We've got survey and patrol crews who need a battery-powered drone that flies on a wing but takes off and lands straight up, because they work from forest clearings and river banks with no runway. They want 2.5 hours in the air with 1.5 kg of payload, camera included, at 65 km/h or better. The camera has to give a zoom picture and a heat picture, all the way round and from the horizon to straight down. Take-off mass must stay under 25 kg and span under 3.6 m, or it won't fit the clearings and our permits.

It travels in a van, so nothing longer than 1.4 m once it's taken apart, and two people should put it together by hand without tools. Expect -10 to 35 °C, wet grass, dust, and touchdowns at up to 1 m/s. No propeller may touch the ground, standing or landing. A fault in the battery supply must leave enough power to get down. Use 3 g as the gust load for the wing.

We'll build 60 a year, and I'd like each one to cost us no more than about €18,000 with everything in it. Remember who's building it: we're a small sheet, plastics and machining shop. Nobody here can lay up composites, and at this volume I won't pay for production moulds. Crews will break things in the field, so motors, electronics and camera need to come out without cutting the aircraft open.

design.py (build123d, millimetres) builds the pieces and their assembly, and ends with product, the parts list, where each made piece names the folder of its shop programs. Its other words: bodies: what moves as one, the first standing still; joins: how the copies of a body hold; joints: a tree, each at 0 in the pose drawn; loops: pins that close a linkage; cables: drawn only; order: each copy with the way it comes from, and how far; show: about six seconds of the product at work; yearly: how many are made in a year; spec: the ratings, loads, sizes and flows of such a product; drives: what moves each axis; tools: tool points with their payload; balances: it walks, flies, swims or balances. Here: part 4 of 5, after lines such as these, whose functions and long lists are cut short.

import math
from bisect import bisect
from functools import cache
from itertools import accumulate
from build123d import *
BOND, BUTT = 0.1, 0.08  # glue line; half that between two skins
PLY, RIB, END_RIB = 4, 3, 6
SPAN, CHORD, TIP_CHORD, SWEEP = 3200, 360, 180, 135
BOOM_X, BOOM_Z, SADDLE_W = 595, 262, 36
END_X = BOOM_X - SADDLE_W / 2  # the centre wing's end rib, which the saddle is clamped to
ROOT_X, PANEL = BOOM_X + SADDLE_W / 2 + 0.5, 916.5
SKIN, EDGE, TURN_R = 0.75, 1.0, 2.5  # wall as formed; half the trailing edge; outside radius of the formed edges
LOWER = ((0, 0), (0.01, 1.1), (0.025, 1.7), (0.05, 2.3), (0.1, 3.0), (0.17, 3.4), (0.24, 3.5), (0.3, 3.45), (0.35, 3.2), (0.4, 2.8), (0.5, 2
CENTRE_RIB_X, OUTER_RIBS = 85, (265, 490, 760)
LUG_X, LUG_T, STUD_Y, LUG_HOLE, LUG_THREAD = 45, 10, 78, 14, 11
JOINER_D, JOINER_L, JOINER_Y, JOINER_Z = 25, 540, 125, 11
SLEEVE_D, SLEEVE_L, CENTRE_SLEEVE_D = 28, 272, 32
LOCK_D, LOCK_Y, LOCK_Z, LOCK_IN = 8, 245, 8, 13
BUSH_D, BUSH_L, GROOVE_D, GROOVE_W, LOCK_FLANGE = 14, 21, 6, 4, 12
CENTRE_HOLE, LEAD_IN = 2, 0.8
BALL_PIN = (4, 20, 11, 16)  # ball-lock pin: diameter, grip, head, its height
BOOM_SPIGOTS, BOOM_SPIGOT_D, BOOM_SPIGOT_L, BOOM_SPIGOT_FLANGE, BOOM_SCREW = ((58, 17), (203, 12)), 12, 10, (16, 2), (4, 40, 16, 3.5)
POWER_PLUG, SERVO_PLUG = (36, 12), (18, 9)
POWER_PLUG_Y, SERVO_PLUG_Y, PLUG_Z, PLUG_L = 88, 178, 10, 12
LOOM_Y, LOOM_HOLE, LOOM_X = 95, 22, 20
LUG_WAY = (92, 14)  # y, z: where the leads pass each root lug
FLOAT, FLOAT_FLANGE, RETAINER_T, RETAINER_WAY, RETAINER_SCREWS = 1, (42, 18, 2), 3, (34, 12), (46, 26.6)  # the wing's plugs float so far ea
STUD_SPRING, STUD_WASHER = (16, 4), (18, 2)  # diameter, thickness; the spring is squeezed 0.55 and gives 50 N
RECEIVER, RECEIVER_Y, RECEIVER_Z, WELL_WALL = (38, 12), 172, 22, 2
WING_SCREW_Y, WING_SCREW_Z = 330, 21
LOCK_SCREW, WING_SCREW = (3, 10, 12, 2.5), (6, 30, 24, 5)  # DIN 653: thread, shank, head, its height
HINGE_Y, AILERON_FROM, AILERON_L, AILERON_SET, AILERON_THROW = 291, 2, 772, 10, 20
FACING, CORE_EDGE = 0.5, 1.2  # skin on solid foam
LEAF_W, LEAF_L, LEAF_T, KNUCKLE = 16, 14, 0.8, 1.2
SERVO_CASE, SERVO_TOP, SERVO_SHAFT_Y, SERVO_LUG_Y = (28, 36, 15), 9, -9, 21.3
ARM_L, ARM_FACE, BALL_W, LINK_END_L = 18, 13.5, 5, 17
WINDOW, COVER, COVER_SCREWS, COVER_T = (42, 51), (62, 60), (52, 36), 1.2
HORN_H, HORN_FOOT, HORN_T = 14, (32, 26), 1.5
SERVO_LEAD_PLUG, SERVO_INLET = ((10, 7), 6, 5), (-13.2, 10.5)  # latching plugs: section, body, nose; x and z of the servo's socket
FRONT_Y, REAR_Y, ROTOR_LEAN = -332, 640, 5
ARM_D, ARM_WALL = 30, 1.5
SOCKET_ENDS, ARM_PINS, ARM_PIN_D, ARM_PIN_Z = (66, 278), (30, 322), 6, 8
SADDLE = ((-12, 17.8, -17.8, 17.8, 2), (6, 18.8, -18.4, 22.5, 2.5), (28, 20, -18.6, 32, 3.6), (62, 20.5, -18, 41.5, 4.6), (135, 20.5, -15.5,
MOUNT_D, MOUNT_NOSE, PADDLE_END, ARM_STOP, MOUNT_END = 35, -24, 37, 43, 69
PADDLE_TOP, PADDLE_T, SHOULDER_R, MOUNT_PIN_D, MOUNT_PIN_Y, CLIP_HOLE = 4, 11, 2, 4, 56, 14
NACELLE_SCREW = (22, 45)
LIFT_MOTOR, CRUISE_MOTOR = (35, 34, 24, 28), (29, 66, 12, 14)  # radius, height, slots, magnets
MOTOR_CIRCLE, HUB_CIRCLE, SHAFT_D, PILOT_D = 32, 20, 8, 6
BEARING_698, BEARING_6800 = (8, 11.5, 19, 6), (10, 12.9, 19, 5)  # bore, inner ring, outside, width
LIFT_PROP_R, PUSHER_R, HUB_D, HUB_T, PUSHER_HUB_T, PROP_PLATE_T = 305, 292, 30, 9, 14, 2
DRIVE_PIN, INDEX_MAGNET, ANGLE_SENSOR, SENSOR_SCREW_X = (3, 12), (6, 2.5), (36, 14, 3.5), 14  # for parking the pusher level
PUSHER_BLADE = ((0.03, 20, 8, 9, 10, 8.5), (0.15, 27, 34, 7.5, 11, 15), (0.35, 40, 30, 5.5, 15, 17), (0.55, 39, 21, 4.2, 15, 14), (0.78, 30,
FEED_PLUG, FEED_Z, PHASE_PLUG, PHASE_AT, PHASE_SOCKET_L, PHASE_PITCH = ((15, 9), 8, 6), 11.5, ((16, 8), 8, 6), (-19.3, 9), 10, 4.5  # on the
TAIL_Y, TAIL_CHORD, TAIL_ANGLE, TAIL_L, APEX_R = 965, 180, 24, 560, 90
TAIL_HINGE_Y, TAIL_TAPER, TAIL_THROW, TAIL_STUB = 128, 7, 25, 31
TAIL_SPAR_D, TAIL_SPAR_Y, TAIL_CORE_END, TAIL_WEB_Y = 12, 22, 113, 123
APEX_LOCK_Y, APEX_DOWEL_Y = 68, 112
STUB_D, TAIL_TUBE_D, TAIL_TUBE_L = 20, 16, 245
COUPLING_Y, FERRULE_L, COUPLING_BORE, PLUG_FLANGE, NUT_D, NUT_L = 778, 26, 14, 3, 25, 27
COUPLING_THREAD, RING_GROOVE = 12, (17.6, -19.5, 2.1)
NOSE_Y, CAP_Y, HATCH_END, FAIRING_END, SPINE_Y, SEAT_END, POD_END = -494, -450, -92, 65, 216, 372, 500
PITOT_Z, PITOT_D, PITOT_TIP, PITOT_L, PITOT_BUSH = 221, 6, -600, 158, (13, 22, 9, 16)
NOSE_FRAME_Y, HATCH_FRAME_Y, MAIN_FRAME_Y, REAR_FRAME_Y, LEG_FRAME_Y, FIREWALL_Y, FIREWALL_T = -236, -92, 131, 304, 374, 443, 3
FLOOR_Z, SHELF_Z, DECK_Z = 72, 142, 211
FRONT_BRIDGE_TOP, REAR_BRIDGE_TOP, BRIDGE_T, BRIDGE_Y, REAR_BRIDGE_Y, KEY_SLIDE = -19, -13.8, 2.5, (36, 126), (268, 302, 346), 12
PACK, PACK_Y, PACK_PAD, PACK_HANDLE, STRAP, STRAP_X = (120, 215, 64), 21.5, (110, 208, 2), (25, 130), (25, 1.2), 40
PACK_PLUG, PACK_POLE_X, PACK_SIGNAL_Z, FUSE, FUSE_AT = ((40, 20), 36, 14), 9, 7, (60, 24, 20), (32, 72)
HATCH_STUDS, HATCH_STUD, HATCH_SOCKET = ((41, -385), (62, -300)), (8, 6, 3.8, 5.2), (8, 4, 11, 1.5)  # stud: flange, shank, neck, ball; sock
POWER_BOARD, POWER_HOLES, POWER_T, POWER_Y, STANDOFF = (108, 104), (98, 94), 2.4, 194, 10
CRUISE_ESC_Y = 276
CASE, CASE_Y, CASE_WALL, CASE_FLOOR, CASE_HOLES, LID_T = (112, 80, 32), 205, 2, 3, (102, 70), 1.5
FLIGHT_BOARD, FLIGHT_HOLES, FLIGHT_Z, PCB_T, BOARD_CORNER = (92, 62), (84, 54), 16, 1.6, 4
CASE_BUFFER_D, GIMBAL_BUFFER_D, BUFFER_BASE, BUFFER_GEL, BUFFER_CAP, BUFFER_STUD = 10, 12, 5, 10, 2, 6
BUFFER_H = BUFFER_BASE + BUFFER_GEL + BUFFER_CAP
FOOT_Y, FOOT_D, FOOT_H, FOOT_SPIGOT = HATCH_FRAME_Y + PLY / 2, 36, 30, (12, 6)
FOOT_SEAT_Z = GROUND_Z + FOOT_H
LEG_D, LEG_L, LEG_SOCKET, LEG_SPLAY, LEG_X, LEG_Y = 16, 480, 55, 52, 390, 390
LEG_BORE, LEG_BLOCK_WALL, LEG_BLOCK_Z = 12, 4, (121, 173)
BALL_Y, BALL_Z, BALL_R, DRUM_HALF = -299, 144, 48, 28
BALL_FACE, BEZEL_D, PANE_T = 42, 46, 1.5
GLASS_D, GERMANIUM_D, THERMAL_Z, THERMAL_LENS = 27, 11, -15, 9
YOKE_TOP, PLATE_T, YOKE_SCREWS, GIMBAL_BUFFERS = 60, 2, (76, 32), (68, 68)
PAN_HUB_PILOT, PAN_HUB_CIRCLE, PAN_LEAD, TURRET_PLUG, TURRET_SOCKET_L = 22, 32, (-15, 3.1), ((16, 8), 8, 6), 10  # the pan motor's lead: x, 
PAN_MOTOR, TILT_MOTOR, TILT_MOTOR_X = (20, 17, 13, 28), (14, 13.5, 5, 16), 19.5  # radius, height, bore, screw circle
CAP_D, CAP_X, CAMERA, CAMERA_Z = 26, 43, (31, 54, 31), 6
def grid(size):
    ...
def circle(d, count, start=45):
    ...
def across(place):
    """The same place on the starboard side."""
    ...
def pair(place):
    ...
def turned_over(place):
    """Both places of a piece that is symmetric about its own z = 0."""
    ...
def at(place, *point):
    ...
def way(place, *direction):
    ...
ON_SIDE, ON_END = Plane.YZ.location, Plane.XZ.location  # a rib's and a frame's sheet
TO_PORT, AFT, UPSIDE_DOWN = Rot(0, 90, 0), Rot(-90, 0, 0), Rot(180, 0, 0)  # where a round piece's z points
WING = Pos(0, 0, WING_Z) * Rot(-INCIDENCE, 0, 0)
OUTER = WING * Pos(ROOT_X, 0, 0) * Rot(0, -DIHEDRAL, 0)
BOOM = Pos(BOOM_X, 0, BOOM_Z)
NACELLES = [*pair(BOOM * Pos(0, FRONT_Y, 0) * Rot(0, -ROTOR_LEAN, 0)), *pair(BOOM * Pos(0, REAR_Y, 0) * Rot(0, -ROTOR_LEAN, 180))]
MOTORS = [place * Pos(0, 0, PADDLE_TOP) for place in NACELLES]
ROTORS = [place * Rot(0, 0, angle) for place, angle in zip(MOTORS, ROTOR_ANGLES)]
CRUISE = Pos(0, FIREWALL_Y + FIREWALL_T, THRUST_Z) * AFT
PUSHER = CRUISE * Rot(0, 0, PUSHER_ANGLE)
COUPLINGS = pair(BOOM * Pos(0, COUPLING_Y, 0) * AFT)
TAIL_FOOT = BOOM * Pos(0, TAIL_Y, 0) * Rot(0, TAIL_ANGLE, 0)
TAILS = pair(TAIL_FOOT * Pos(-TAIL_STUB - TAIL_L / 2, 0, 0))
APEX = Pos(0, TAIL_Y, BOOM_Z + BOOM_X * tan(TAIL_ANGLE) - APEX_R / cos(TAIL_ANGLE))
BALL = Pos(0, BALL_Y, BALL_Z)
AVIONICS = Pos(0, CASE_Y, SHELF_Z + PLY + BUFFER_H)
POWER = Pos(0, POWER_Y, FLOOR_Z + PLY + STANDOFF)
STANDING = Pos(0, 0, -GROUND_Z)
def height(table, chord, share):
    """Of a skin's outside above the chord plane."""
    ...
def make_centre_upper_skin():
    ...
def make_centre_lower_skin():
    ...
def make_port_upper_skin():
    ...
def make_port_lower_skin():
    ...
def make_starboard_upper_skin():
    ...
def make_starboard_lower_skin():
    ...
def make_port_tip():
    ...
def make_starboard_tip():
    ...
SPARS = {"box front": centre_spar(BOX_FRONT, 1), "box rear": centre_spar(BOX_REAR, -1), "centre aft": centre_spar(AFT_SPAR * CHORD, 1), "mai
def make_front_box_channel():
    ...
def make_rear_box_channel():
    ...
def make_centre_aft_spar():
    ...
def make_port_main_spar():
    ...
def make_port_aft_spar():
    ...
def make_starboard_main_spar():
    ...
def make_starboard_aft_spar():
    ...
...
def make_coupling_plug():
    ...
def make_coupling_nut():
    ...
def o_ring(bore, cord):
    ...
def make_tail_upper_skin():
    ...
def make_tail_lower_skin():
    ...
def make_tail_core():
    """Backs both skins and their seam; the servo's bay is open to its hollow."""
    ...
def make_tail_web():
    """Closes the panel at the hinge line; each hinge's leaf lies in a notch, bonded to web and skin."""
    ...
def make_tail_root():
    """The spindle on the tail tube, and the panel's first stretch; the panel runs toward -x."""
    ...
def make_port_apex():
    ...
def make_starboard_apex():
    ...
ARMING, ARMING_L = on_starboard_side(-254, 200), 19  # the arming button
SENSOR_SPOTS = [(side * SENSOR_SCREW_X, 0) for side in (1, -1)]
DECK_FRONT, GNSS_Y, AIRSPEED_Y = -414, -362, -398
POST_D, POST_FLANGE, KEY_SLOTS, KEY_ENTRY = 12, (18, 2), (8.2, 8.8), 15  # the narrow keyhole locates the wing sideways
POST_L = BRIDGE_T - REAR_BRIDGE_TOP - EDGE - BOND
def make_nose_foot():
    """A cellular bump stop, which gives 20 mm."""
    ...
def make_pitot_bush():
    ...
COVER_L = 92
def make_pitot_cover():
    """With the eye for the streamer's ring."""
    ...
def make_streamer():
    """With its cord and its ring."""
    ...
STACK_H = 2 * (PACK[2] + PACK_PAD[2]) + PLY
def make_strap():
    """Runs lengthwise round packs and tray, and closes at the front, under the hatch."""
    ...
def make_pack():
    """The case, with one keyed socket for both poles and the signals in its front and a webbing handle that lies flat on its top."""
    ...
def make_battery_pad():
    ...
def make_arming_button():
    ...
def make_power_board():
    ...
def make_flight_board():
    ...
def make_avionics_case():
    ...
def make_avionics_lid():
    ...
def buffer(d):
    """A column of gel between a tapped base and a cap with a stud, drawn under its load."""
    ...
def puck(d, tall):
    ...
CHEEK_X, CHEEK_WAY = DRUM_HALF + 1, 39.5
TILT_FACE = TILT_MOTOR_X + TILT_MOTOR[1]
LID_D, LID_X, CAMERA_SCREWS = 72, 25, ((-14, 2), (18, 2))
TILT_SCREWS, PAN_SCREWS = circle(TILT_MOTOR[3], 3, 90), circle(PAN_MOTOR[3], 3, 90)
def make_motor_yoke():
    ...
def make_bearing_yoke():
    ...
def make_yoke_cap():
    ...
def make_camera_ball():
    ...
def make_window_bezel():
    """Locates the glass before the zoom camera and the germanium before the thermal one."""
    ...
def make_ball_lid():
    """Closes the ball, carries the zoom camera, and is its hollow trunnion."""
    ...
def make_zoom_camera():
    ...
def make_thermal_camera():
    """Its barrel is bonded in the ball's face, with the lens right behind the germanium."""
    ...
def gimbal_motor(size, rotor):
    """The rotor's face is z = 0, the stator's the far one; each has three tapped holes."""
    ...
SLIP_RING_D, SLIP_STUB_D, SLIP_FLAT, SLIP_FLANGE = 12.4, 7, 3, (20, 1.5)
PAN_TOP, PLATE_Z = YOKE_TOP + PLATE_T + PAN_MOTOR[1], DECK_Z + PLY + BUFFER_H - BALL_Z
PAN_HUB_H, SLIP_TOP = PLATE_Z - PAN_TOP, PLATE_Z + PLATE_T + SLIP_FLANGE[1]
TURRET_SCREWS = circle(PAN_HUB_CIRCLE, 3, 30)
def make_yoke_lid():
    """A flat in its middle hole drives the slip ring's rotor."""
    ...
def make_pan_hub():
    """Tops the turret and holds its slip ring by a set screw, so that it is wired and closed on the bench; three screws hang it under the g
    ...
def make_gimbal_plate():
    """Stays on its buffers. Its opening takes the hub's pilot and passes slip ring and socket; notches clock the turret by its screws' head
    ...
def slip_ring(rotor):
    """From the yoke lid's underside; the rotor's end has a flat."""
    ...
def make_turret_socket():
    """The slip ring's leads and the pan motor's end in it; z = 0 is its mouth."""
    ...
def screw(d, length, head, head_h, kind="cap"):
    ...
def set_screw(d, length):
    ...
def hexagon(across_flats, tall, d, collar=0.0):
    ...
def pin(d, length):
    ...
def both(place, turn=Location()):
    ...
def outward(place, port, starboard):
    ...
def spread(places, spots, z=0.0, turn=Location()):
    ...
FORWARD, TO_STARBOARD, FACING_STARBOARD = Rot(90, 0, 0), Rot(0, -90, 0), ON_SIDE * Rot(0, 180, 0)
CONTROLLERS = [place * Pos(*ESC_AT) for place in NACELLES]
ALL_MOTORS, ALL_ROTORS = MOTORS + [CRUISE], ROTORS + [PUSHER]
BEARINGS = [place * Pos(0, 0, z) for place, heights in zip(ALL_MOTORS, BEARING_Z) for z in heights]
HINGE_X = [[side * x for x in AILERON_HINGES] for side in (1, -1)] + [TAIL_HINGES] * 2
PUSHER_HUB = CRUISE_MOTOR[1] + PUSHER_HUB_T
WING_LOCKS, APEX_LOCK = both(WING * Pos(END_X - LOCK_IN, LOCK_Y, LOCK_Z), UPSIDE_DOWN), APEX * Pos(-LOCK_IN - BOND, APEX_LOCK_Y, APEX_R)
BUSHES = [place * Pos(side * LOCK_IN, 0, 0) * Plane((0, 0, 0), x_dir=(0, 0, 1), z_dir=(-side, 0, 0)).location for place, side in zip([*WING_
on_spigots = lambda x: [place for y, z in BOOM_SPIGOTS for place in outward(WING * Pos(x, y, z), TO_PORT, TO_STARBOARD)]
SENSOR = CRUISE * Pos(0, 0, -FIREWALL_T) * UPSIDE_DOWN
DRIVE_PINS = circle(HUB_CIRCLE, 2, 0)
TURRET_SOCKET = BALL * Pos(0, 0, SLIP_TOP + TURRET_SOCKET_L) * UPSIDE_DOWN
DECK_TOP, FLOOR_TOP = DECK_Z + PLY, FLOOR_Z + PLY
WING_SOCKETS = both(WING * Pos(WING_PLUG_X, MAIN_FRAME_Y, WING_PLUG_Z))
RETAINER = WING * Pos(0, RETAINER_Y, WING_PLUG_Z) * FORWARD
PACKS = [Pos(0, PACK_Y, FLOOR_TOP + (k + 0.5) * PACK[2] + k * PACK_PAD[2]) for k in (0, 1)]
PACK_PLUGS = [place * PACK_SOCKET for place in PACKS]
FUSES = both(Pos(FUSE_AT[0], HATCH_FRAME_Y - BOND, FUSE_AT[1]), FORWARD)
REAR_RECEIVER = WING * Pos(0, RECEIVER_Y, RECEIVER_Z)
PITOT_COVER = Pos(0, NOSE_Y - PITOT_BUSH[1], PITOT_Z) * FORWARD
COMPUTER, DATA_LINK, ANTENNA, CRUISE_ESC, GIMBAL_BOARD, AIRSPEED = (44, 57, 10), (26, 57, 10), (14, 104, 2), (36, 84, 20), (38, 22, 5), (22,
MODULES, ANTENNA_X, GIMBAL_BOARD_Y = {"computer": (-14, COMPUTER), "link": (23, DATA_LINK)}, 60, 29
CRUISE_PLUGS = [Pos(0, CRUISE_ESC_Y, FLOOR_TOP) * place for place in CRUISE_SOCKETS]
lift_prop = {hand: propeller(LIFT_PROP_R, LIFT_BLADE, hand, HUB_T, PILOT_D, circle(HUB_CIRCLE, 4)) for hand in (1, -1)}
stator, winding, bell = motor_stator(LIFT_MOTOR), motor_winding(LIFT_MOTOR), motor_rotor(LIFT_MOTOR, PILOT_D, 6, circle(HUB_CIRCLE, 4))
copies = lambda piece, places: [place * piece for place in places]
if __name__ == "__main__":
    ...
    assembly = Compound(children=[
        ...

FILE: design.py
        Pos(0, FOOT_Y, FOOT_SEAT_Z) * make_nose_foot(),  # Nose foot-1
        Pos(0, NOSE_Y, PITOT_Z) * FORWARD * make_pitot_bush(),  # Pitot bush-1
        Pos(0, PITOT_TIP, PITOT_Z) * AFT * tube(PITOT_D, 2, PITOT_L),  # Pitot probe-1
        PITOT_COVER * make_pitot_cover(),  # Pitot cover-1
        Pos(0, at(PITOT_COVER, 0, 0, COVER_L - 4)[1], 0) * make_streamer(),  # Streamer-1
        # Supply and avionics
        *copies(make_pack(), PACKS),  # Battery pack
        *copies(make_battery_pad(), spread(PACKS, [(0, 0)], PACK[2] / 2)),  # Battery pad
        *copies(latching_plug(*PACK_PLUG), PACK_PLUGS),  # Pack plug
        *copies(unit(FUSE, 4), FUSES),  # Fuse
        *copies(make_strap(), both(Pos(STRAP_X, PACK_Y, FLOOR_Z + STACK_H / 2))),  # Battery strap
        ARMING * make_arming_button(),  # Arming button-1
        Pos(0, AIRSPEED_Y, DECK_TOP) * unit(AIRSPEED),  # Airspeed sensor-1
        *copies(puck(*RECEIVER), [Pos(0, GNSS_Y, DECK_TOP), REAR_RECEIVER]),  # Satellite receiver
        *copies(unit(ANTENNA), both(Pos(ANTENNA_X, REAR_FRAME_Y + PLY, 156), AFT)),  # Link antenna
        POWER * make_power_board(),  # Power board-1
        *copies(hexagon(5.5, STANDOFF, 3), spread([POWER], grid(POWER_HOLES), -STANDOFF)),  # Standoff
        *copies(screw(3, 8, 5.7, 1.65, "button"), [*spread([POWER], grid(POWER_HOLES), -STANDOFF - PLY, UPSIDE_DOWN), *spread([AVIONICS], grid(CASE_HOLES), -BUFFER_H - PLY, UPSIDE_DOWN), *spread([Pos(0, BALL_Y, DECK_Z)], grid(GIMBAL_BUFFERS), 0, UPSIDE_DOWN)]),  # Tray screw
        *copies(screw(3, 6, 5.7, 1.65, "button"), [*spread([POWER], grid(POWER_HOLES), POWER_T), *spread([AVIONICS], grid(FLIGHT_HOLES), FLIGHT_Z + PCB_T), *spread([AVIONICS], grid(CASE_HOLES), CASE[2] + LID_T)]),  # Board screw
        *copies(buffer(CASE_BUFFER_D), spread([AVIONICS], grid(CASE_HOLES), -BUFFER_H)),  # Case buffer
        *copies(buffer(GIMBAL_BUFFER_D), spread([Pos(0, BALL_Y, DECK_TOP)], grid(GIMBAL_BUFFERS))),  # Gimbal buffer
        AVIONICS * make_avionics_case(),  # Avionics case-1
        AVIONICS * Pos(0, 0, CASE[2] + LID_T / 2) * make_avionics_lid(),  # Avionics lid-1
        AVIONICS * Pos(0, 0, FLIGHT_Z) * make_flight_board(),  # Flight board-1
        AVIONICS * Pos(MODULES["computer"][0], 0, CASE_FLOOR) * unit(COMPUTER),  # Computer module-1
        AVIONICS * Pos(MODULES["link"][0], 0, CASE_FLOOR) * unit(DATA_LINK),  # Data link-1
        Pos(0, CRUISE_ESC_Y, FLOOR_TOP) * make_cruise_controller(),  # Cruise controller-1
        *copies(connector(POWER_PLUG, False), [*(place * FORWARD for place in WING_SOCKETS), *outward(WING * Pos(END_X, POWER_PLUG_Y, PLUG_Z), ON_SIDE, FACING_STARBOARD)]),  # Power socket
        *copies(make_floating_plug(), [place * FORWARD * Rot(0, 180, 0) for place in WING_SOCKETS]),  # Floating plug
        *copies(connector(POWER_PLUG, True), outward(WING * Pos(END_X, POWER_PLUG_Y, PLUG_Z), FACING_STARBOARD, ON_SIDE)),  # Power plug
        *copies(connector(SERVO_PLUG, False), outward(WING * Pos(BOOM_X + SADDLE_W / 2, SERVO_PLUG_Y, PLUG_Z), ON_SIDE, FACING_STARBOARD)),  # Servo socket
        *copies(connector(SERVO_PLUG, True), outward(WING * Pos(ROOT_X, SERVO_PLUG_Y, PLUG_Z), FACING_STARBOARD, ON_SIDE)),  # Servo plug
        # Centre wing
        WING * make_centre_upper_skin(),  # Centre upper skin-1
        WING * make_centre_lower_skin(),  # Centre lower skin-1
        WING * SPARS["box front"][2] * make_front_box_channel(),  # Front box channel-1
        WING * SPARS["box rear"][2] * make_rear_box_channel(),  # Rear box channel-1
        WING * SPARS["centre aft"][2] * make_centre_aft_spar(),  # Centre aft spar-1
        *copies(make_centre_end_rib(), both(WING * Pos(END_X - END_RIB / 2, 0, 0), ON_SIDE)),  # Centre end rib
        *copies(make_centre_rib(), both(WING * Pos(CENTRE_RIB_X, 0, 0), ON_SIDE)),  # Centre rib
        WING * make_centre_nose_strip(),  # Centre nose strip-1
        *copies(make_centre_core(), both(WING * Pos(CORE_END - CORE_L["centre"] / 2, 0, 0))),  # Centre core
        *copies(make_trailing_core(), both(WING * Pos(CORE_END - CORE_L["trailing"] / 2, 0, 0))),  # Trailing core
        WING * make_receiver_well(),  # Receiver well-1
        WING * make_plug_carrier(),  # Plug carrier-1
        RETAINER * make_plug_retainer(),  # Plug retainer-1
        *copies(screw(2.2, 9.5, 4.2, 1.8, "tapping"), spread([RETAINER], grid(RETAINER_SCREWS), RETAINER_T)),  # Retainer screw
        *copies(make_root_lug(), both(WING * Pos(LUG_X, 0, 0), ON_SIDE)),  # Root lug
        *copies(make_cable_bush(), pair(WING * Pos(LUG_X + LUG_T / 2, *LUG_WAY) * TO_PORT)),  # Cable bush
        WING * Pos(-END_X, JOINER_Y, JOINER_Z) * TO_PORT * tube(CENTRE_SLEEVE_D, JOINER_D + 0.1, 2 * END_X, mouths=LEAD_IN),  # Centre sleeve-1
        *copies(make_wing_stud(), both(WING * Pos(LUG_X, STUD_Y, STUD_SEAT), UPSIDE_DOWN)),  # Wing stud
        *copies(tube(STUD_SPRING[0], STUD_NECK_D, STUD_SPRING[1]), both(WING * Pos(LUG_X, STUD_Y, STUD_SEAT - SKIN - BOND), UPSIDE_DOWN)),  # Stud spring
        *copies(tube(STUD_WASHER[0], STUD_NECK_D + 0.2, STUD_WASHER[1]), both(WING * Pos(LUG_X, STUD_Y, FRONT_BRIDGE_TOP))),  # Stud washer
        *copies(make_grommet(), both(WING * Pos(LOOM_X, LOOM_Y, SKIN / 2 - height(LOWER, CHORD, LOOM_Y / CHORD)))),  # Grommet
        WING * Pos(0, WING_SCREW_Y, WING_SCREW_Z) * thumb_screw(*WING_SCREW),  # Wing screw-1
        *copies(make_wing_bush(), BUSHES[:2]),  # Wing bush
        *copies(make_ball_lock_pin(), [place * Pos(0, 0, BALL_PIN[1] - BUSH_D / 2) * Rot(0, 0, 90) for place in WING_LOCKS]),  # Ball-lock pin
        *copies(make_boom_spigot(), on_spigots(END_X - END_RIB)),  # Boom spigot
        *copies(thumb_screw(*BOOM_SCREW), on_spigots(END_X + SADDLE_W)),  # Boom screw
        # Outer wings
        OUTER * make_port_upper_skin(),  # Port upper skin-1
        OUTER * make_port_lower_skin(),  # Port lower skin-1
        across(OUTER) * make_starboard_upper_skin(),  # Starboard upper skin-1
        across(OUTER) * make_starboard_lower_skin(),  # Starboard lower skin-1
        OUTER * Pos(PANEL + BOND, 0, 0) * make_port_tip(),  # Port tip-1
        across(OUTER * Pos(PANEL + BOND, 0, 0)) * make_starboard_tip(),  # Starboard tip-1
        OUTER * SPARS["main"][2] * make_port_main_spar(),  # Port main spar-1
        OUTER * SPARS["aft"][2] * make_port_aft_spar(),  # Port aft spar-1
        across(OUTER * SPARS["main"][2]) * make_starboard_main_spar(),  # Starboard main spar-1
        across(OUTER * SPARS["aft"][2]) * make_starboard_aft_spar(),  # Starboard aft spar-1
        *copies(make_root_rib(), both(OUTER * Pos(END_RIB / 2, 0, 0), ON_SIDE)),  # Root rib
        *copies(make_sleeve_rib(), both(OUTER * Pos(OUTER_RIBS[0], 0, 0), ON_SIDE)),  # Sleeve rib
        *copies(make_middle_rib(), both(OUTER * Pos(OUTER_RIBS[1], 0, 0), ON_SIDE)),  # Middle rib
        *copies(make_aileron_rib(), both(OUTER * Pos(OUTER_RIBS[2], 0, 0), ON_SIDE)),  # Aileron rib
        *copies(make_tip_rib(), both(OUTER * Pos(TIP_RIB_X, 0, 0), ON_SIDE)),  # Tip rib
        OUTER * liner_layout("upper")[0].location * make_port_upper_liner(),  # Port upper liner-1
        across(OUTER * liner_layout("upper")[0].location) * make_starboard_upper_liner(),  # Starboard upper liner-1
        OUTER * liner_layout("lower")[0].location * make_port_lower_liner(),  # Port lower liner-1
        across(OUTER * liner_layout("lower")[0].location) * make_starboard_lower_liner(),  # Starboard lower liner-1
        OUTER * liner_layout("nose")[0].location * make_port_nose_strip(),  # Port nose strip-1
        across(OUTER * liner_layout("nose")[0].location) * make_starboard_nose_strip(),  # Starboard nose strip-1
        OUTER * liner_layout("stringer")[0].location * make_port_stringer(),  # Port stringer-1
        across(OUTER * liner_layout("stringer")[0].location) * make_starboard_stringer(),  # Starboard stringer-1
        *copies(tube(SLEEVE_D, JOINER_D + 0.1, SLEEVE_L), outward(WING * Pos(ROOT_X, JOINER_Y, JOINER_Z), TO_PORT, TO_STARBOARD)),  # Outer sleeve
        *copies(tube(JOINER_D, JOINER_D - 3, JOINER_L, nose=LEAD_IN), outward(WING * Pos(ROOT_X + SLEEVE_L, JOINER_Y, JOINER_Z), TO_STARBOARD, TO_PORT)),  # Joiner
        *copies(make_wing_lock_pin(), outward(WING * Pos(WING_PIN_X, LOCK_Y, LOCK_Z), TO_STARBOARD, TO_PORT)),  # Wing lock pin
        # Control surfaces
        AILERONS[0] * make_port_aileron_core(),  # Port aileron core-1
        AILERONS[1] * make_starboard_aileron_core(),  # Starboard aileron core-1
        *copies(make_aileron_lower_skin(), turned_over(AILERONS[0] * Pos(0, 0, LEAF_FACE + FACING / 2))),  # Aileron lower skin
        *copies(make_aileron_upper_skin(), turned_over(AILERONS[0] * AILERON_TOP.offset(FACING / 2).location)),  # Aileron upper skin
        *copies(make_ruddervator_core(), RUDDERS),  # Ruddervator core
        *copies(make_ruddervator_upper_skin(), spread(RUDDERS, [(0, (RUDDER_CHORD + KNUCKLE) / 2)], LEAF_FACE + FACING / 2)),  # Ruddervator upper skin
        *copies(make_ruddervator_lower_skin(), [place * RUDDER_UNDER * Pos(0, -RUDDER_UNDER_W / 2, -FACING / 2) for place in RUDDERS]),  # Ruddervator lower skin
        *copies(hinge_leaf(False), [place * Pos(x, 0, 0) for place, spots in zip(AILERON_AXES + RUDDERS, HINGE_X) for x in spots]),  # Fixed leaf
        *copies(hinge_leaf(True), [place * Pos(x, 0, 0) for place, spots in zip(SURFACES, HINGE_X) for x in spots]),  # Moving leaf
        *copies(make_horn(), HORNS),  # Horn
        *copies(make_servo_frame(), spread(BAYS, [(0, 0)], SKIN + BOND)),  # Servo frame
        *copies(make_servo_cover(), BAYS),  # Servo cover
        *copies(make_servo_case(), BAYS),  # Servo
        *copies(make_servo_arm(), BAYS),  # Servo arm
        *copies(latching_plug(*SERVO_LEAD_PLUG), [*(bay * SERVO_SOCKET for bay in BAYS), CRUISE_PLUGS[1]]),  # Servo lead plug
        *copies(screw(2.2, 6.5, 4.2, 1.8, "tapping"), [*spread(BAYS, grid(COVER_SCREWS), -COVER_T, UPSIDE_DOWN), *spread(BAYS, [(3, SERVO_LUG_Y), (3, -SERVO_LUG_Y)], SERVO_SHAFT[1], TO_PORT), *spread([BALL], grid(YOKE_SCREWS), YOKE_TOP + PLATE_T)]),  # Cover screw
        *copies(make_link_ball(), [end for ends in LINK_ENDS for end in ends]),  # Link ball
        *copies(make_link_end(), [end * Pos(0, 0, BALL_W / 2) for ends in LINK_ENDS for end in ends]),  # Link end
        *copies(hexagon(4, 1.6, 2), [*(end * Pos(0, LINK_END_L, BALL_W / 2) * AFT for ends in LINK_ENDS for end in ends), *spread(HORNS, [(0, HORN_H)], HORN_T)]),  # Link nut
        *copies(screw(2, 8, 3.8, 2), [end * Pos(0, 0, BALL_W) for ends in LINK_ENDS for end in ends]),  # Link screw

        *copies(pin(2, PUSHROD_L[0]), [LINK_ENDS[k][0] * Pos(0, (LINK_L[k] + PUSHROD_L[k]) / 2, BALL_W / 2) * AFT * Pos(0, 0, -PUSHROD_L[k]) for k in (0, 1)]),  # Aileron pushrod
        *copies(pin(2, PUSHROD_L[2]), [LINK_ENDS[k][0] * Pos(0, (LINK_L[k] + PUSHROD_L[k]) / 2, BALL_W / 2) * AFT * Pos(0, 0, -PUSHROD_L[k]) for k in (2, 3)]),  # Tail pushrod
        # Booms
        BOOM * make_port_saddle(),  # Port saddle-1
        across(BOOM) * make_starboard_saddle(),  # Starboard saddle-1
        *copies(make_boom_cuff(), [*both(BOOM * Pos(0, SADDLE[0][0], 0), FORWARD), *both(BOOM * Pos(0, SADDLE[-1][0], 0), AFT)]),  # Boom cuff
        *copies(rotor_arm(FRONT_Y, SOCKET_ENDS[0], ARM_PINS[0]), spread(NACELLES[:2], [(0, ARM_STOP)], 0, AFT)),  # Front arm
        *copies(rotor_arm(REAR_Y, SOCKET_ENDS[1], ARM_PINS[1]), spread(NACELLES[2:], [(0, ARM_STOP)], 0, AFT)),  # Rear arm
        *copies(make_arm_pin(), [place for y in ARM_PINS for place in both(BOOM * LEAN * Pos(0, y, ARM_PIN_Z), TO_PORT)]),  # Arm pin
        *copies(make_front_motor_mount(), NACELLES[:2]),  # Front motor mount
        *copies(make_rear_motor_mount(), NACELLES[2:]),  # Rear motor mount
        *copies(pin(MOUNT_PIN_D, MOUNT_D), spread(NACELLES, [(-MOUNT_D / 2, MOUNT_PIN_Y)], 0, TO_PORT)),  # Mount pin
        *copies(make_front_nacelle(), NACELLES[:2]),  # Front nacelle
        *copies(make_rear_nacelle(), NACELLES[2:]),  # Rear nacelle
        *copies(make_nacelle_cowl(), NACELLES),  # Nacelle cowl
        *copies(screw(2.2, 9.5, 4.2, 1.8, "tapping"), spread(NACELLES, [NACELLE_SCREW, (-NACELLE_SCREW[0], NACELLE_SCREW[1])], -3, UPSIDE_DOWN)),  # Nacelle screw
        *copies(make_lift_controller(), CONTROLLERS),  # Lift controller
        *copies(latching_plug(*FEED_PLUG), [place * FEED_SOCKET for place in CONTROLLERS]),  # Feed plug
        *copies(latching_plug(*PHASE_PLUG), [*(place * PHASE_SOCKET for place in CONTROLLERS), CRUISE_PLUGS[0]]),  # Phase plug
        # Drives
        *copies(stator, MOTORS),  # Lift stator
        *copies(winding, MOTORS),  # Lift winding
        *copies(bell, ROTORS),  # Lift bell
        CRUISE * motor_stator(CRUISE_MOTOR),  # Cruise stator-1
        CRUISE * motor_winding(CRUISE_MOTOR),  # Cruise winding-1
        PUSHER * motor_rotor(CRUISE_MOTOR, SHAFT_D, 29, DRIVE_PINS),  # Cruise bell-1
        *copies(pin(*DRIVE_PIN), spread([PUSHER], DRIVE_PINS, CRUISE_MOTOR[1] - 7)),  # Drive pin
        PUSHER * Pos(0, 0, -2.2) * UPSIDE_DOWN * pin(*INDEX_MAGNET),  # Index magnet-1
        SENSOR * make_angle_sensor(),  # Angle sensor-1
        *copies(screw(3, 6, 5.7, 1.65, "button"), spread([SENSOR], SENSOR_SPOTS, ANGLE_SENSOR[2])),  # Sensor screw
        *copies(bearing_ring(BEARING_698, False), BEARINGS),  # Motor bearing outer
        *copies(bearing_ring(BEARING_698, True), BEARINGS),  # Motor bearing inner
        *copies(make_shaft_clip(), spread(ALL_ROTORS, [(0, 0)], -0.7)),  # Shaft clip
        *copies(screw(4, 16, 7.6, 2.2, "button"), spread(MOTORS, circle(MOTOR_CIRCLE, 4), -PADDLE_T, UPSIDE_DOWN)),  # Lift motor screw
        *copies(screw(4, 8, 7, 4), spread([CRUISE], circle(MOTOR_CIRCLE, 4), -FIREWALL_T, UPSIDE_DOWN)),  # Cruise motor screw
        *copies(lift_prop[1], spread(ROTORS[::3], [(0, 0)], LIFT_MOTOR[1])),  # Anticlockwise propeller
        *copies(lift_prop[-1], spread(ROTORS[1:3], [(0, 0)], LIFT_MOTOR[1])),  # Clockwise propeller
        *copies(make_propeller_plate(), spread(ROTORS, [(0, 0)], LIFT_MOTOR[1] + HUB_T + PROP_PLATE_T / 2)),  # Propeller plate
        *copies(screw(3, 16, 5.5, 3), spread(ROTORS, circle(HUB_CIRCLE, 4), LIFT_MOTOR[1] + HUB_T + PROP_PLATE_T)),  # Propeller screw
        PUSHER * Pos(0, 0, PUSHER_HUB) * UPSIDE_DOWN * propeller(PUSHER_R, PUSHER_BLADE, 1, PUSHER_HUB_T, SHAFT_D + 0.1, DRIVE_PINS),  # Pusher propeller-1
        PUSHER * Pos(0, 0, PUSHER_HUB) * make_pusher_washer(),  # Pusher washer-1
        PUSHER * Pos(0, 0, PUSHER_HUB + PUSHER_WASHER_T) * hexagon(13, 6.8, 8, 2.4),  # Pusher nut-1
        # Tail
        *copies(tube(STUB_D, STUB_D - 2 * ARM_WALL, COUPLING_Y - FERRULE_L - REAR_Y - ARM_STOP), both(BOOM * Pos(0, REAR_Y + ARM_STOP, 0), AFT)),  # Tail stub
        *copies(make_coupling_ferrule(), COUPLINGS),  # Coupling ferrule
        *copies(o_ring(17.6, 1.5), spread(COUPLINGS, [(0, 0)], RING_GROOVE[1] + RING_GROOVE[2] / 2)),  # Coupling ring
        *copies(make_coupling_plug(), COUPLINGS),  # Coupling plug
        *copies(make_coupling_nut(), COUPLINGS),  # Coupling nut
        *copies(tube(COUPLING_BORE - BOND, 4, CONTACT_L), spread(COUPLINGS, [(0, 0)], -PLUG_SPIGOTS[0] - CONTACT_L)),  # Tail socket
        *copies(tube(PLUG_BORE - BOND, 4, CONTACT_L), spread(COUPLINGS, [(0, 0)], -PLUG_SPIGOTS[0])),  # Tail contact
        *copies(tube(TAIL_TUBE_D, TAIL_TUBE_D - 2, TAIL_TUBE_L), spread(COUPLINGS, [(0, 0)], PLUG_FLANGE)),  # Tail tube
        *copies(make_tail_root(), turned_over(TAIL_FOOT)),  # Tail root
        *copies(make_tail_upper_skin(), TAILS),  # Tail upper skin
        *copies(make_tail_lower_skin(), TAILS),  # Tail lower skin
        *copies(tube(TAIL_SPAR_D, TAIL_SPAR_D - 2, TAIL_L + 40), spread(TAILS, [(-TAIL_L / 2 - 20, TAIL_SPAR_Y)], 0, TO_PORT)),  # Tail spar
        *copies(make_tail_web(), spread(TAILS, [(0, TAIL_WEB_Y + RIB / 2)], 0, ON_END)),  # Tail web
        *copies(make_tail_core(), TAILS),  # Tail core
        APEX * make_port_apex(),  # Port apex-1
        APEX * make_starboard_apex(),  # Starboard apex-1
        APEX * Pos(APEX_PIN_IN, APEX_LOCK_Y, APEX_R) * TO_STARBOARD * make_apex_lock_pin(),  # Apex lock pin-1
        APEX * Pos(-12, APEX_DOWEL_Y, APEX_R) * TO_PORT * pin(5, 24),  # Apex dowel-1
        BUSHES[2] * make_lock_bush(),  # Lock bush-1
        APEX_LOCK * Pos(0, 0, GROOVE_D / 2 + LOCK_SCREW[1]) * thumb_screw(*LOCK_SCREW),  # Lock screw-1
        # Camera
        BALL * Pos(0, 0, PLATE_Z + PLATE_T / 2) * make_gimbal_plate(),  # Gimbal plate-1
        *copies(hexagon(5.5, 2.4, 3, 1.6), spread([BALL], grid(GIMBAL_BUFFERS), PLATE_Z + PLATE_T)),  # Buffer nut
        *copies(screw(3, 8, 5.7, 1.65, "button"), spread([BALL], TURRET_SCREWS, PLATE_Z + PLATE_T)),  # Turret screw
        BALL * Pos(0, 0, PAN_TOP) * make_pan_hub(),  # Pan hub-1
        BALL * Pos(PAN_LEAD[0], 0, PAN_TOP) * tube(PAN_LEAD[1] - BOND, 2, PAN_HUB_H),  # Lead sleeve-1
        *copies(screw(2, 12, 4, 1.6, "pan"), spread([BALL], PAN_SCREWS, PLATE_Z)),  # Hub screw
        BALL * Pos(SLIP_RING_D / 2 + 12, 0, PAN_TOP + PAN_HUB_H / 2) * TO_PORT * set_screw(3, 12),  # Slip ring screw-1
        TURRET_SOCKET * make_turret_socket(),  # Turret socket-1
        TURRET_SOCKET * latching_plug(*TURRET_PLUG),  # Turret plug-1
        BALL * Pos(0, 0, YOKE_TOP + PLATE_T) * gimbal_motor(PAN_MOTOR, False),  # Pan stator-1
        BALL * Pos(0, 0, YOKE_TOP + PLATE_T) * gimbal_motor(PAN_MOTOR, True),  # Pan rotor-1
        BALL * Pos(0, 0, YOKE_TOP) * slip_ring(False),  # Slip ring-1
        BALL * Pos(0, 0, YOKE_TOP) * slip_ring(True),  # Slip ring rotor-1
        BALL * Pos(0, 0, YOKE_TOP + PLATE_T / 2) * make_yoke_lid(),  # Yoke lid-1
        BALL * Pos(0, GIMBAL_BOARD_Y, YOKE_TOP - GIMBAL_BOARD[2]) * unit(GIMBAL_BOARD),  # Gimbal controller-1
        BALL * make_motor_yoke(),  # Motor yoke-1
        BALL * make_bearing_yoke(),  # Bearing yoke-1
        *copies(make_yoke_cap(), [BALL * TO_PORT, BALL * TO_STARBOARD]),  # Yoke cap
        BALL * Pos(TILT_MOTOR_X, 0, 0) * ON_SIDE * gimbal_motor(TILT_MOTOR, False),  # Tilt stator-1
        BALL * Pos(TILT_MOTOR_X, 0, 0) * ON_SIDE * gimbal_motor(TILT_MOTOR, True),  # Tilt rotor-1
        BALL * Pos(-CHEEK_X, 0, 0) * TO_STARBOARD * bearing_ring(BEARING_6800, False),  # Tilt bearing outer-1
        BALL * Pos(-CHEEK_X, 0, 0) * TO_STARBOARD * bearing_ring(BEARING_6800, True),  # Tilt bearing inner-1
        BALL * make_camera_ball(),  # Camera ball-1
        BALL * make_ball_lid(),  # Ball lid-1
        BALL * Pos(0, -BALL_FACE - PANE_T / 2, 0) * FORWARD * make_window_bezel(),  # Window bezel-1
        BALL * Pos(0, -BALL_FACE, CAMERA_Z) * FORWARD * pin(GLASS_D, PANE_T),  # Camera window-1
        BALL * Pos(0, -BALL_FACE, THERMAL_Z) * FORWARD * pin(GERMANIUM_D, PANE_T),  # Thermal window-1
        BALL * make_zoom_camera(),  # Zoom camera-1
        BALL * make_thermal_camera(),  # Thermal camera-1
        *copies(screw(2, 5, 4, 1.6, "pan"), [*spread([BALL], PAN_SCREWS, YOKE_TOP, UPSIDE_DOWN), *spread([BALL * ON_SIDE], TILT_SCREWS, TILT_MOTOR_X - 2, UPSIDE_DOWN)]),  # Gimbal screw
        *copies(screw(2, 6, 4, 1.6, "pan"), [*spread([BALL * ON_SIDE], TILT_SCREWS, TILT_FACE + 3), *spread([BALL * ON_SIDE], CAMERA_SCREWS, -CAMERA[0] / 2 - 3, UPSIDE_DOWN)]),  # Camera screw
    ])
    assembly.move(STANDING)

# ---------------------------------------------------------------- what it is made of

GREY, BLACK = "#c6ccdc paint", "#1b1b20 paint"
CARBON, BLADE = "#17171b plastic", "#3c4458 plastic"
LIGHT_ALLOY, SHEET_ALLOY, ANODISED, RED_ANODISED = "aluminium 6061-T6", "aluminium 5052-H32", "anodised aluminium", "#b3261e anodised aluminium"


def made(material, finish, *names, **more):
    return {name: {"folder": name.lower().replace(" ", "_"), "material": material, "finish": finish, **more} for name in names}


def bought(what, finish, grams, *names, **more):
    return {name: {"bought": what, "finish": finish, "grams": grams, **more} for name in names}


def carbon(name, d, bore, length, lay=""):
    """Cut to length, chamfered and cross-drilled by the supplier."""
    return bought(f"carbon tube {d:g} x {bore:g} x {length:.0f}{lay}", CARBON, round(math.pi / 4 * (d * d - bore * bore) * length * 0.00155), name, material="carbon fibre")


def thumb(name, grams, d, length, *_):
    return bought(f"knurled thumb screw DIN 653 M{d} x {length} with locking patch", RED_ANODISED, grams, name, material="aluminium 7075-T6", threads=[thread(d, (0, 0, -length), (0, 0, 3 * d - length), True)])


def pushrod(name, length):
    return bought(f"pushrod 2 x {length}, both ends threaded M2", "stainless steel", round(0.025 * length, 1), name, threads=[thread(2, (0, 0, z), (0, 0, z + 12), True) for z in (0, length - 12)])


def gel_buffer(name, d, rate, grams):
    threads = [thread(3, (0, 0, 0), (0, 0, BUFFER_BASE - 0.5)), thread(3, (0, 0, BUFFER_H), (0, 0, BUFFER_H + BUFFER_STUD), True)]
    return bought(f"silicone gel buffer {d} x {BUFFER_H}, {rate} N/mm, aluminium ends with M3 stud and M3 hole", "grey rubber", grams, name, threads=threads)


def thread(d, start, end, male=False, pitch=None):
    return {"male": male, "d": d, "pitch": pitch or {2: 0.4, 3: 0.5, 4: 0.7, 5: 0.8, 6: 1, 8: 1.25}[d], "from": list(start), "to": list(end)}


def tapped(d, spots, low, high):
    return [thread(d, (x, y, low), (x, y, high)) for x, y in spots]


def sided(*names):
    return [f"{side} {name}" for name in names for side in ("Port", "Starboard")]


def n(name, *numbers):
    return [f"{name}-{k}" for k in numbers or (1,)]


def share(name, k, each, skip=0):
    """The copies of the k-th set, counted from 0."""
    return n(name, *range(skip + k * each + 1, skip + (k + 1) * each + 1))


LIFT_NAME, CRUISE_NAME = "brushless outrunner motor 6215, 170 rpm/V, 48 V 2000 W", "brushless outrunner motor 5045, 160 rpm/V, 48 V 2600 W"
SERVO_NAME, PAN_NAME, TILT_NAME = "wing servo 2 N m, 400 deg/s, 12 V 1.8 A, CAN, steel gears 300:1, keyed socket", "gimbal motor 4008 with encoder, 12 V", "gimbal motor 2205 with encoder, 12 V"
gimbal_threads = lambda size, rotor: tapped(2, circle(size[3], 3, 90), *((0, 3.5) if rotor else (size[1] - 4, size[1])))

pieces = {
    **made("PC", GREY, *sided("pod half", "upper skin", "lower skin"), "Centre upper skin", "Centre lower skin", "Tail upper skin", "Tail lower skin"),
    **made("PC", GREY, "Aileron lower skin", "Aileron upper skin", "Ruddervator upper skin", "Ruddervator lower skin"),
    **made("foam", "#c6ccdc plastic", *sided("aileron core", "upper liner", "lower liner", "nose strip", "stringer"), "Ruddervator core", "Centre nose strip", "Centre core", "Trailing core", "Tail core"),
    **made("PA12", GREY, "Hatch", "Nose cap", "Root fairing", "Spine", *sided("air duct", "tip", "apex"), "Tail root", "Tail cowl", "Nose leg", "Servo cover", "Motor yoke", "Bearing yoke", "Yoke cap", "Camera ball", "Ball lid"),
    **made("PA12", BLACK, *sided("saddle"), "Boom cuff", "Front nacelle", "Rear nacelle", "Nacelle cowl", "Leg block"),
    **made("plywood", "birch", "Nose frame", "Hatch frame", "Main frame", "Rear frame", "Leg frame", "Battery tray", "Equipment tray", "Avionics tray", "Tray rail", "Camera deck", "Sill", "Hatch rim", "Keel beam"),
    **made("PA12", "white plastic", "Servo frame", "Motor bulkhead", "Plug carrier", "Plug retainer", "Receiver well", "Front keel strap", "Rear keel strap", "Chin strap"),
    **made("acrylic", "#14161c plastic", "Window bezel"),
    **made("plywood", "birch", "Centre end rib", "Centre rib", "Root rib", "Sleeve rib", "Middle rib", "Aileron rib", "Tip rib", "Tail web"),
    **made(SHEET_ALLOY, ANODISED, "Front box channel", "Rear box channel", "Centre aft spar", *sided("main spar", "aft spar"), "Front bridge", "Rear bridge", "Nut ring", "Nut strip"),
    **made(SHEET_ALLOY, "aluminium", "Horn", threads=[thread(2, (0, HORN_H, 0), (0, HORN_H, HORN_T))]),
    **made(LIGHT_ALLOY, ANODISED, "Firewall", threads=tapped(3, SENSOR_SPOTS, -FIREWALL_T / 2, FIREWALL_T / 2)),
    **made("aluminium 7075-T6", "black anodised aluminium", "Front motor mount", "Rear motor mount"),
    **made(LIGHT_ALLOY, ANODISED, "Root lug", threads=[thread(5, (STUD_Y, STUD_SEAT, 0), (STUD_Y, STUD_SEAT + LUG_THREAD, 0))]),
    **made(LIGHT_ALLOY, ANODISED, "Wing post", threads=[thread(6, (0, 0, -POST_FLANGE[1]), (0, 0, POST_L))]),
    **made("stainless steel 303", "stainless steel", "Lock bush", threads=[thread(LOCK_SCREW[0], (LOCK_D / 2, 0, LOCK_IN), (BUSH_D / 2, 0, LOCK_IN))]),
    **made(LIGHT_ALLOY, "black anodised aluminium", "Propeller plate", "Pusher washer", "Pitot bush", "Coupling plug", "Avionics case", "Avionics lid", "Gimbal plate", "Yoke lid"),
    **made(LIGHT_ALLOY, "black anodised aluminium", "Coupling ferrule", threads=[thread(STUB_D, (0, 0, -COUPLING_THREAD), (0, 0, 0), True, 1)]),
    **made(LIGHT_ALLOY, RED_ANODISED, "Coupling nut", threads=[thread(STUB_D, (0, 0, NUT_THREAD[0]), (0, 0, NUT_THREAD[1]), pitch=1)]),
    **made(LIGHT_ALLOY, RED_ANODISED, "Arm pin"),
    **made(LIGHT_ALLOY, "black anodised aluminium", "Pan hub", threads=[*tapped(3, TURRET_SCREWS, 0, PAN_HUB_H), thread(3, (SLIP_RING_D / 2, 0, PAN_HUB_H / 2), (PAN_MOTOR[0], 0, PAN_HUB_H / 2))]),
    **made("stainless steel 303", "stainless steel", "Wing lock pin", "Wing bush", "Apex lock pin"),
    **made("stainless steel 303", "stainless steel", "Boom spigot", threads=[thread(BOOM_SCREW[0], (0, 0, -BOOM_SPIGOT_FLANGE[1]), (0, 0, END_RIB + BOOM_SPIGOT_L))]),
    **made("stainless steel 303", "stainless steel", "Wing stud", threads=[thread(5, (0, 0, -STUD_THREAD), (0, 0, -STUD_RELIEF[1]), True)]),
    **made("FR4", "green", "Power board", "Flight board"),
    **made("PA12", BLACK, "Leg fairing"),
    **carbon("Centre sleeve", CENTRE_SLEEVE_D, JOINER_D + 0.1, 2 * END_X, ", torsion lay-up with two plies of three at 45 degrees"), **carbon("Outer sleeve", SLEEVE_D, JOINER_D + 0.1, SLEEVE_L), **carbon("Joiner", JOINER_D, JOINER_D - 3, JOINER_L),
    **carbon("Front arm", ARM_D, ARM_D - 2 * ARM_WALL, SOCKET_ENDS[0] - FRONT_Y - ARM_STOP), **carbon("Rear arm", ARM_D, ARM_D - 2 * ARM_WALL, REAR_Y - SOCKET_ENDS[1] - ARM_STOP),
    **carbon("Tail stub", STUB_D, STUB_D - 2 * ARM_WALL, COUPLING_Y - FERRULE_L - REAR_Y - ARM_STOP), **carbon("Tail tube", TAIL_TUBE_D, TAIL_TUBE_D - 2, TAIL_TUBE_L),
    **carbon("Tail spar", TAIL_SPAR_D, TAIL_SPAR_D - 2, TAIL_L + 40), **carbon("Leg", LEG_D, LEG_BORE, LEG_L),
    **thumb("Lock screw", 1, *LOCK_SCREW), **thumb("Wing screw", 8, *WING_SCREW),
    **bought(f"knurled thumb screw M{BOOM_SCREW[0]} x {BOOM_SCREW[1]}, flat head", "stainless steel", 9, "Boom screw", material="stainless steel 304", threads=[thread(BOOM_SCREW[0], (0, 0, -BOOM_SCREW[1]), (0, 0, 20 - BOOM_SCREW[1]), True)]),
    **bought(f"self-locking ball-lock pin {BALL_PIN[0]} x {BALL_PIN[1]}", "stainless steel", 8, "Ball-lock pin", material="stainless steel 304"),
    **bought("square carbon tube 10 x 10, bore 8", CARBON, 42, "Longeron", material="carbon fibre"),
    **bought(LIFT_NAME, BLACK, 125, "Lift stator", threads=tapped(4, circle(MOTOR_CIRCLE, 4), 0, 5)),
    **bought(LIFT_NAME, "copper", 70, "Lift winding"),
    **bought(LIFT_NAME, BLACK, 140, "Lift bell", threads=tapped(3, circle(HUB_CIRCLE, 4), LIFT_MOTOR[1] - 7, LIFT_MOTOR[1])),
    **bought(CRUISE_NAME, BLACK, 245, "Cruise stator", threads=tapped(4, circle(MOTOR_CIRCLE, 4), 0, 5)),
    **bought(CRUISE_NAME, "copper", 125, "Cruise winding"),
    **bought(CRUISE_NAME, BLACK, 230, "Cruise bell", threads=[thread(8, (0, 0, PUSHER_HUB), (0, 0, CRUISE_MOTOR[1] + 29), True)]),
    **bought("carbon propeller 24 x 7.2 inch, anticlockwise", BLADE, 58, "Anticlockwise propeller", material="carbon fibre"),
    **bought("carbon propeller 24 x 7.2 inch, clockwise", BLADE, 58, "Clockwise propeller", material="carbon fibre"),
    **bought("carbon pusher propeller 23 x 14 inch", CARBON, 85, "Pusher propeller", material="carbon fibre"),
    **bought("speed controller 80 A, 12S, dual CAN and inhibit input, with keyed sockets", "black plastic", 70, "Lift controller"),
    **bought("speed controller 100 A, 12S, dual CAN and inhibit input, with propeller parking, and keyed sockets for phases and angle sensor", "black plastic", 110, "Cruise controller"),
    **bought("absolute magnetic angle sensor 12 bit, 5 V", "black plastic", 4, "Angle sensor"),
    **bought("diametrically magnetised disc magnet 6 x 2.5", "nickel", 0.5, "Index magnet"),
    **bought(SERVO_NAME, "black plastic", 36, "Servo"),
    **bought(SERVO_NAME, "aluminium", 4, "Servo arm", threads=[thread(2, (ARM_FACE - 3, SERVO_SHAFT_Y, SERVO_SHAFT[1] - ARM_L), (ARM_FACE, SERVO_SHAFT_Y, SERVO_SHAFT[1] - ARM_L))]),
    **bought("ball link M2", "brass", 0.3, "Link ball"),
    **bought("ball link M2", "black plastic", 0.4, "Link end", threads=[thread(2, (0, 7, 0), (0, LINK_END_L, 0))]),
    **pushrod("Aileron pushrod", PUSHROD_L[0]), **pushrod("Tail pushrod", PUSHROD_L[2]),
    **bought("pinned nylon hinge 16 x 28", "light grey plastic", 0.3, "Fixed leaf", "Moving leaf", material="PA6"),
    **bought(PAN_NAME, BLACK, 40, "Pan stator", threads=gimbal_threads(PAN_MOTOR, False)), **bought(PAN_NAME, BLACK, 30, "Pan rotor", threads=gimbal_threads(PAN_MOTOR, True)),
    **bought(TILT_NAME, BLACK, 18, "Tilt stator", threads=gimbal_threads(TILT_MOTOR, False)), **bought(TILT_NAME, BLACK, 12, "Tilt rotor", threads=gimbal_threads(TILT_MOTOR, True)),
    **bought("capsule slip ring, 12 ways 2 A", "black plastic", 5, "Slip ring"), **bought("capsule slip ring, 12 ways 2 A", "black plastic", 1, "Slip ring rotor"),
    **bought("two-axis gimbal controller 12 V with inertial sensor, and keyed sockets for slip ring, tilt motor and cameras", "green plastic", 8, "Gimbal controller"),
    **bought("block camera 1080p, 10 x zoom, 12 V 3 W", "black plastic", 85, "Zoom camera", threads=[thread(2, (-CAMERA[0] / 2, y, z), (4 - CAMERA[0] / 2, y, z)) for y, z in CAMERA_SCREWS]),
    **bought("thermal camera core 384 x 288, 1 W", "black plastic", 20, "Thermal camera"),
    **bought(f"coated window {GLASS_D} x {PANE_T}", "#14161c plastic", 2, "Camera window", material="glass"),
    **bought(f"germanium window {GERMANIUM_D} x {PANE_T}, coated for 8 to 14 um", "#14161c plastic", 0.8, "Thermal window", material="germanium"),
    **bought("semi-solid lithium battery pack 12S 45.6 V 20 Ah, 200 A peak, in a hard case with handle, keyed socket, protection and thermistor, and management with current shunt, output switch and isolated CAN", "#2b3f66 plastic", 3650, "Battery pack"),
    **bought("self-adhesive non-slip foam pad 110 x 208 x 2", "black rubber", 8, "Battery pad", material="foam"),
    **bought("keyed latching anti-spark plug, 2 x 180 A and 3 signal contacts", "yellow plastic", 40, "Pack plug", material="PA6"),
    **bought("bolt-down fuse 150 A 58 V in its covered holder", "black plastic", 40, "Fuse"),
    **bought("hook-and-loop strap 25 x 800", "black fabric", 21, "Battery strap", material="fabric"),
    **bought("blind-mate connector 2 x 90 A and 8 x 5 A, socket", "yellow plastic", 14, "Power socket"), **bought("blind-mate connector 2 x 90 A and 8 x 5 A, plug", "yellow plastic", 14, "Power plug"),
    **bought("blind-mate connector 2 x 90 A and 8 x 5 A, flanged plug for float mounting", "yellow plastic", 15, "Floating plug"),
    **bought("keyed latching plug, 2 x 60 A and 5 signal contacts", "yellow plastic", 4, "Feed plug", material="PA6"), **bought("keyed latching plug, 3 x 60 A", "yellow plastic", 4, "Phase plug", material="PA6"),
    **bought("keyed latching plug, 4 x 3 A", "white plastic", 0.6, "Servo lead plug", material="PA6"),
    **bought("keyed latching connector 10 x 2 A, socket", "white plastic", 1.5, "Turret socket", material="PA6"), **bought("keyed latching connector 10 x 2 A, plug", "white plastic", 1.5, "Turret plug", material="PA6"),
    **bought("blind-mate connector 4 x 5 A, socket", "green plastic", 2, "Servo socket"), **bought("blind-mate connector 4 x 5 A, plug", "green plastic", 2, "Servo plug"),
    **bought("coaxial contact insert 4 x 3 A, socket with spring pins", "black plastic", 2, "Tail socket"), **bought("coaxial contact insert 4 x 3 A, plug with ring pads", "black plastic", 1, "Tail contact"),
    **bought("vision computer module 5 V 8 W", "green plastic", 35, "Computer module"),
    **bought("data link module 1.4 GHz and 840 MHz, 12 V 6 W", "aluminium", 35, "Data link"),
    **bought("flat dipole antenna, 1.4 GHz and 840 MHz", "black plastic", 6, "Link antenna"),
    **bought("RTK satellite receiver with antenna and compass, 5 V, CAN", "white plastic", 30, "Satellite receiver"),
    **bought("differential pressure sensor 5 V, CAN", "black plastic", 5, "Airspeed sensor"),
    **bought("lit momentary arming push button 8 mm, 3.3 V", "red plastic", 2, "Arming button"),
    **bought("pitot-static probe 6 x 158", "stainless steel", 12, "Pitot probe"),
    **bought("pitot cover 6 mm with warning streamer", "#c4203c plastic", 5, "Pitot cover", material="PVC"),
    **bought("pitot cover 6 mm with warning streamer", "#b01838 plastic", 3, "Streamer", material="fabric"),
    **gel_buffer("Case buffer", CASE_BUFFER_D, 1.6, 2.5), **gel_buffer("Gimbal buffer", GIMBAL_BUFFER_D, 2.4, 3.5),
    **bought(f"silicone washer {STUD_NECK_D} x {STUD_SPRING[0]} x {STUD_SPRING[1]}, 40 Shore A", "black rubber", 0.7, "Stud spring", material="silicone"),
    **bought(f"acetal washer {STUD_NECK_D + 0.2:g} x {STUD_WASHER[0]} x {STUD_WASHER[1]}", "white plastic", 0.6, "Stud washer", material="acetal (POM)"),
    **bought(f"nylon ball stud {HATCH_STUD[3]} for a push-in panel catch", "black plastic", 0.3, "Hatch stud", material="PA6"),
    **bought(f"rubber socket for a {HATCH_STUD[3]} ball stud, 12 N pull-out", "black rubber", 0.3, "Hatch socket", material="rubber EPDM"),
    **bought(f"rubber grommet for a {LOOM_HOLE} mm hole in thin sheet", "black rubber", 1.5, "Grommet", material="rubber"),
    **bought(f"nylon tube 3 x 2, {PAN_HUB_H:g} long", "black plastic", 0.1, "Lead sleeve", material="PA6"),
    **bought(f"nylon cable bush for a {LOOM_HOLE} mm hole, {LUG_T} long", "black plastic", 1, "Cable bush", material="PA6"),
    **bought(f"rubber ball foot for {LEG_D} mm tube", "black rubber", 14, "Leg foot", material="rubber"),
    **bought(f"cellular polyurethane bump stop {FOOT_D} x {FOOT_H}", "black rubber", 12, "Nose foot", material="foam"),
    **bought(f"hexagon spacer M3 x {STANDOFF}", "aluminium", 0.6, "Standoff", threads=[thread(3, (0, 0, 0), (0, 0, STANDOFF))]),
    **{name: {"bought": standard} for name, standard in {
        "Motor bearing outer": "BEARING 698", "Motor bearing inner": "BEARING 698", "Tilt bearing outer": "BEARING 6800", "Tilt bearing inner": "BEARING 6800", "Shaft clip": "DIN6799 6",
        "Lift motor screw": "ISO7380 M4x16", "Cruise motor screw": "ISO4762 M4x8", "Propeller screw": "ISO4762 M3x16", "Tray screw": "ISO7380 M3x8", "Board screw": "ISO7380 M3x6",
        "Link screw": "ISO4762 M2x8", "Link nut": "ISO4032 M2", "Gimbal screw": "ISO7045 M2x5", "Camera screw": "ISO7045 M2x6", "Cover screw": "TAPPING 2.2x6.5", "Nacelle screw": "TAPPING 2.2x9.5",
        "Pusher nut": "ISO7040 M8", "Buffer nut": "ISO10511 M3", "Rail nut": "CLINCH M3", "Rail screw": "ISO7380 M3x12", "Mount pin": "ISO2338 4x35", "Hatch dowel": "ISO2338 4x6", "Apex dowel": "ISO2338 5x24",
        "Firewall screw": "ISO7380 M4x20", "Ring nut": "CLINCH M4", "Cowl screw": "TAPPING 2.2x6.5", "Sensor screw": "ISO7380 M3x6", "Drive pin": "ISO2338 3x12", "Bridge screw": "ISO7380 M3x20", "Bridge nut": "ISO10511 M3",
        "Retainer screw": "TAPPING 2.2x9.5", "Turret screw": "ISO7380 M3x8", "Hub screw": "ISO7045 M2x12", "Slip ring screw": "ISO4026 M3x12", "Magnet": "MAGNET 8x3", "Coupling ring": "ORING 17.6x1.5"}.items()},
}

# ---------------------------------------------------------------- what moves

SIDE_NAMES = ("Port", "Starboard")
ROTOR_NAMES = ("front port rotor", "front starboard rotor", "rear port rotor", "rear starboard rotor", "pusher")
SURFACE_NAMES = ("port aileron", "starboard aileron", "port ruddervator", "starboard ruddervator")
ROTOR_HANDS = (1, -1, -1, 1)
PROPELLERS = ["Anticlockwise propeller-1", "Clockwise propeller-1", "Clockwise propeller-2", "Anticlockwise propeller-2"]

STATORS, WINDINGS, BELLS = (n(f"Lift {part}", 1, 2, 3, 4) + n(f"Cruise {part}") for part in ("stator", "winding", "bell"))
CORES = ["Port aileron core-1", "Starboard aileron core-1", *n("Ruddervator core", 1, 2)]
TOP_SKINS, BOTTOM_SKINS = (n(f"Aileron {face} skin", 1, 2) + n(f"Ruddervator {face} skin", 1, 2) for face in ("upper", "lower"))
BAY_SKINS = ["Port lower skin-1", "Starboard lower skin-1", *n("Tail lower skin", 1, 2)]
PUSHRODS = n("Aileron pushrod", 1, 2) + n("Tail pushrod", 1, 2)
ARMS, MOUNTS, TUBS = (n(f"Front {part}", 1, 2) + n(f"Rear {part}", 1, 2) for part in ("arm", "motor mount", "nacelle"))
POD_HALVES = ["Port pod half-1", "Starboard pod half-1"]
PANES = ["Window bezel-1", "Camera window-1", "Thermal window-1"]
SILL_MAGNETS, HATCH_MAGNETS, FAIRING_MAGNETS = share("Magnet", 0, 4), n("Magnet", 5, 6), n("Magnet", 7, 8)
STUDS, SOCKETS = share("Hatch stud", 0, 4), share("Hatch socket", 0, 4)

bodies, joints, drives, loops = {"airframe": POD_HALVES}, [], [], []


def hinge(name, on, copies, place, axis, limits=None, **more):
    bodies[name] = copies
    joints.append({"name": name, "type": "hinge", "on": on, "moves": name, "at": at(STANDING * place, 0, 0, 0), "axis": way(place, *axis), **({"range": limits} if limits else {}), **more})


for k, name in enumerate(ROTOR_NAMES):
    load = [PROPELLERS[k], f"Propeller plate-{k + 1}", *share("Propeller screw", k, 4)] if k < 4 else ["Pusher propeller-1", "Pusher washer-1", "Pusher nut-1", *n("Drive pin", 1, 2), "Index magnet-1"]
    hinge(name, "airframe", [BELLS[k], *share("Motor bearing inner", k, 2), f"Shaft clip-{k + 1}", *load], ALL_MOTORS[k], (0, 0, (*ROTOR_HANDS, -1)[k]))
    drives.append({"joint": name, "by": [STATORS[k], BELLS[k]], **({"rated": 1.8, "peak": 3, "speed": 33000} if k < 4 else {"rated": 2.3, "peak": 3.9, "speed": 32400})})

for k, name in enumerate(SURFACE_NAMES):
    arm_ball, horn_ball = share("Link ball", k, 2)
    arm_screw, horn_screw = share("Link screw", k, 2)
    throw = [-AILERON_THROW - AILERON_SET, AILERON_THROW - AILERON_SET] if k < 2 else [-TAIL_THROW, TAIL_THROW]
    hinge(name, "airframe", [CORES[k], TOP_SKINS[k], BOTTOM_SKINS[k], f"Horn-{k + 1}", horn_ball, horn_screw, f"Link nut-{k + 9}", *share("Moving leaf", k, 4)], SURFACES[k] * Pos(HINGE_X[k][1], 0, 0), (1, 0, 0), throw)
    hinge(f"{name} servo", "airframe", [f"Servo arm-{k + 1}", arm_ball, arm_screw], BAYS[k] * Pos(SERVO_TOP - 4, *SERVO_SHAFT), (1, 0, 0))
    hinge(f"{name} pushrod", f"{name} servo", [PUSHRODS[k], *share("Link end", k, 2), *share("Link nut", k, 2)], LINK_ENDS[k][0] * Pos(0, 0, BALL_W / 2), (0, 0, 1))
    loops.append({"between": [f"{name} pushrod", name], "at": at(STANDING * LINK_ENDS[k][1], 0, 0, BALL_W / 2), "axis": way(BAYS[k], 1, 0, 0)})
    drives.append({"joint": name, "by": [f"Servo-{k + 1}", f"Servo arm-{k + 1}"], **({"rated": 1.0, "peak": 1.4, "speed": 500} if k < 2 else {"rated": 1.5, "peak": 2.0, "speed": 270})})
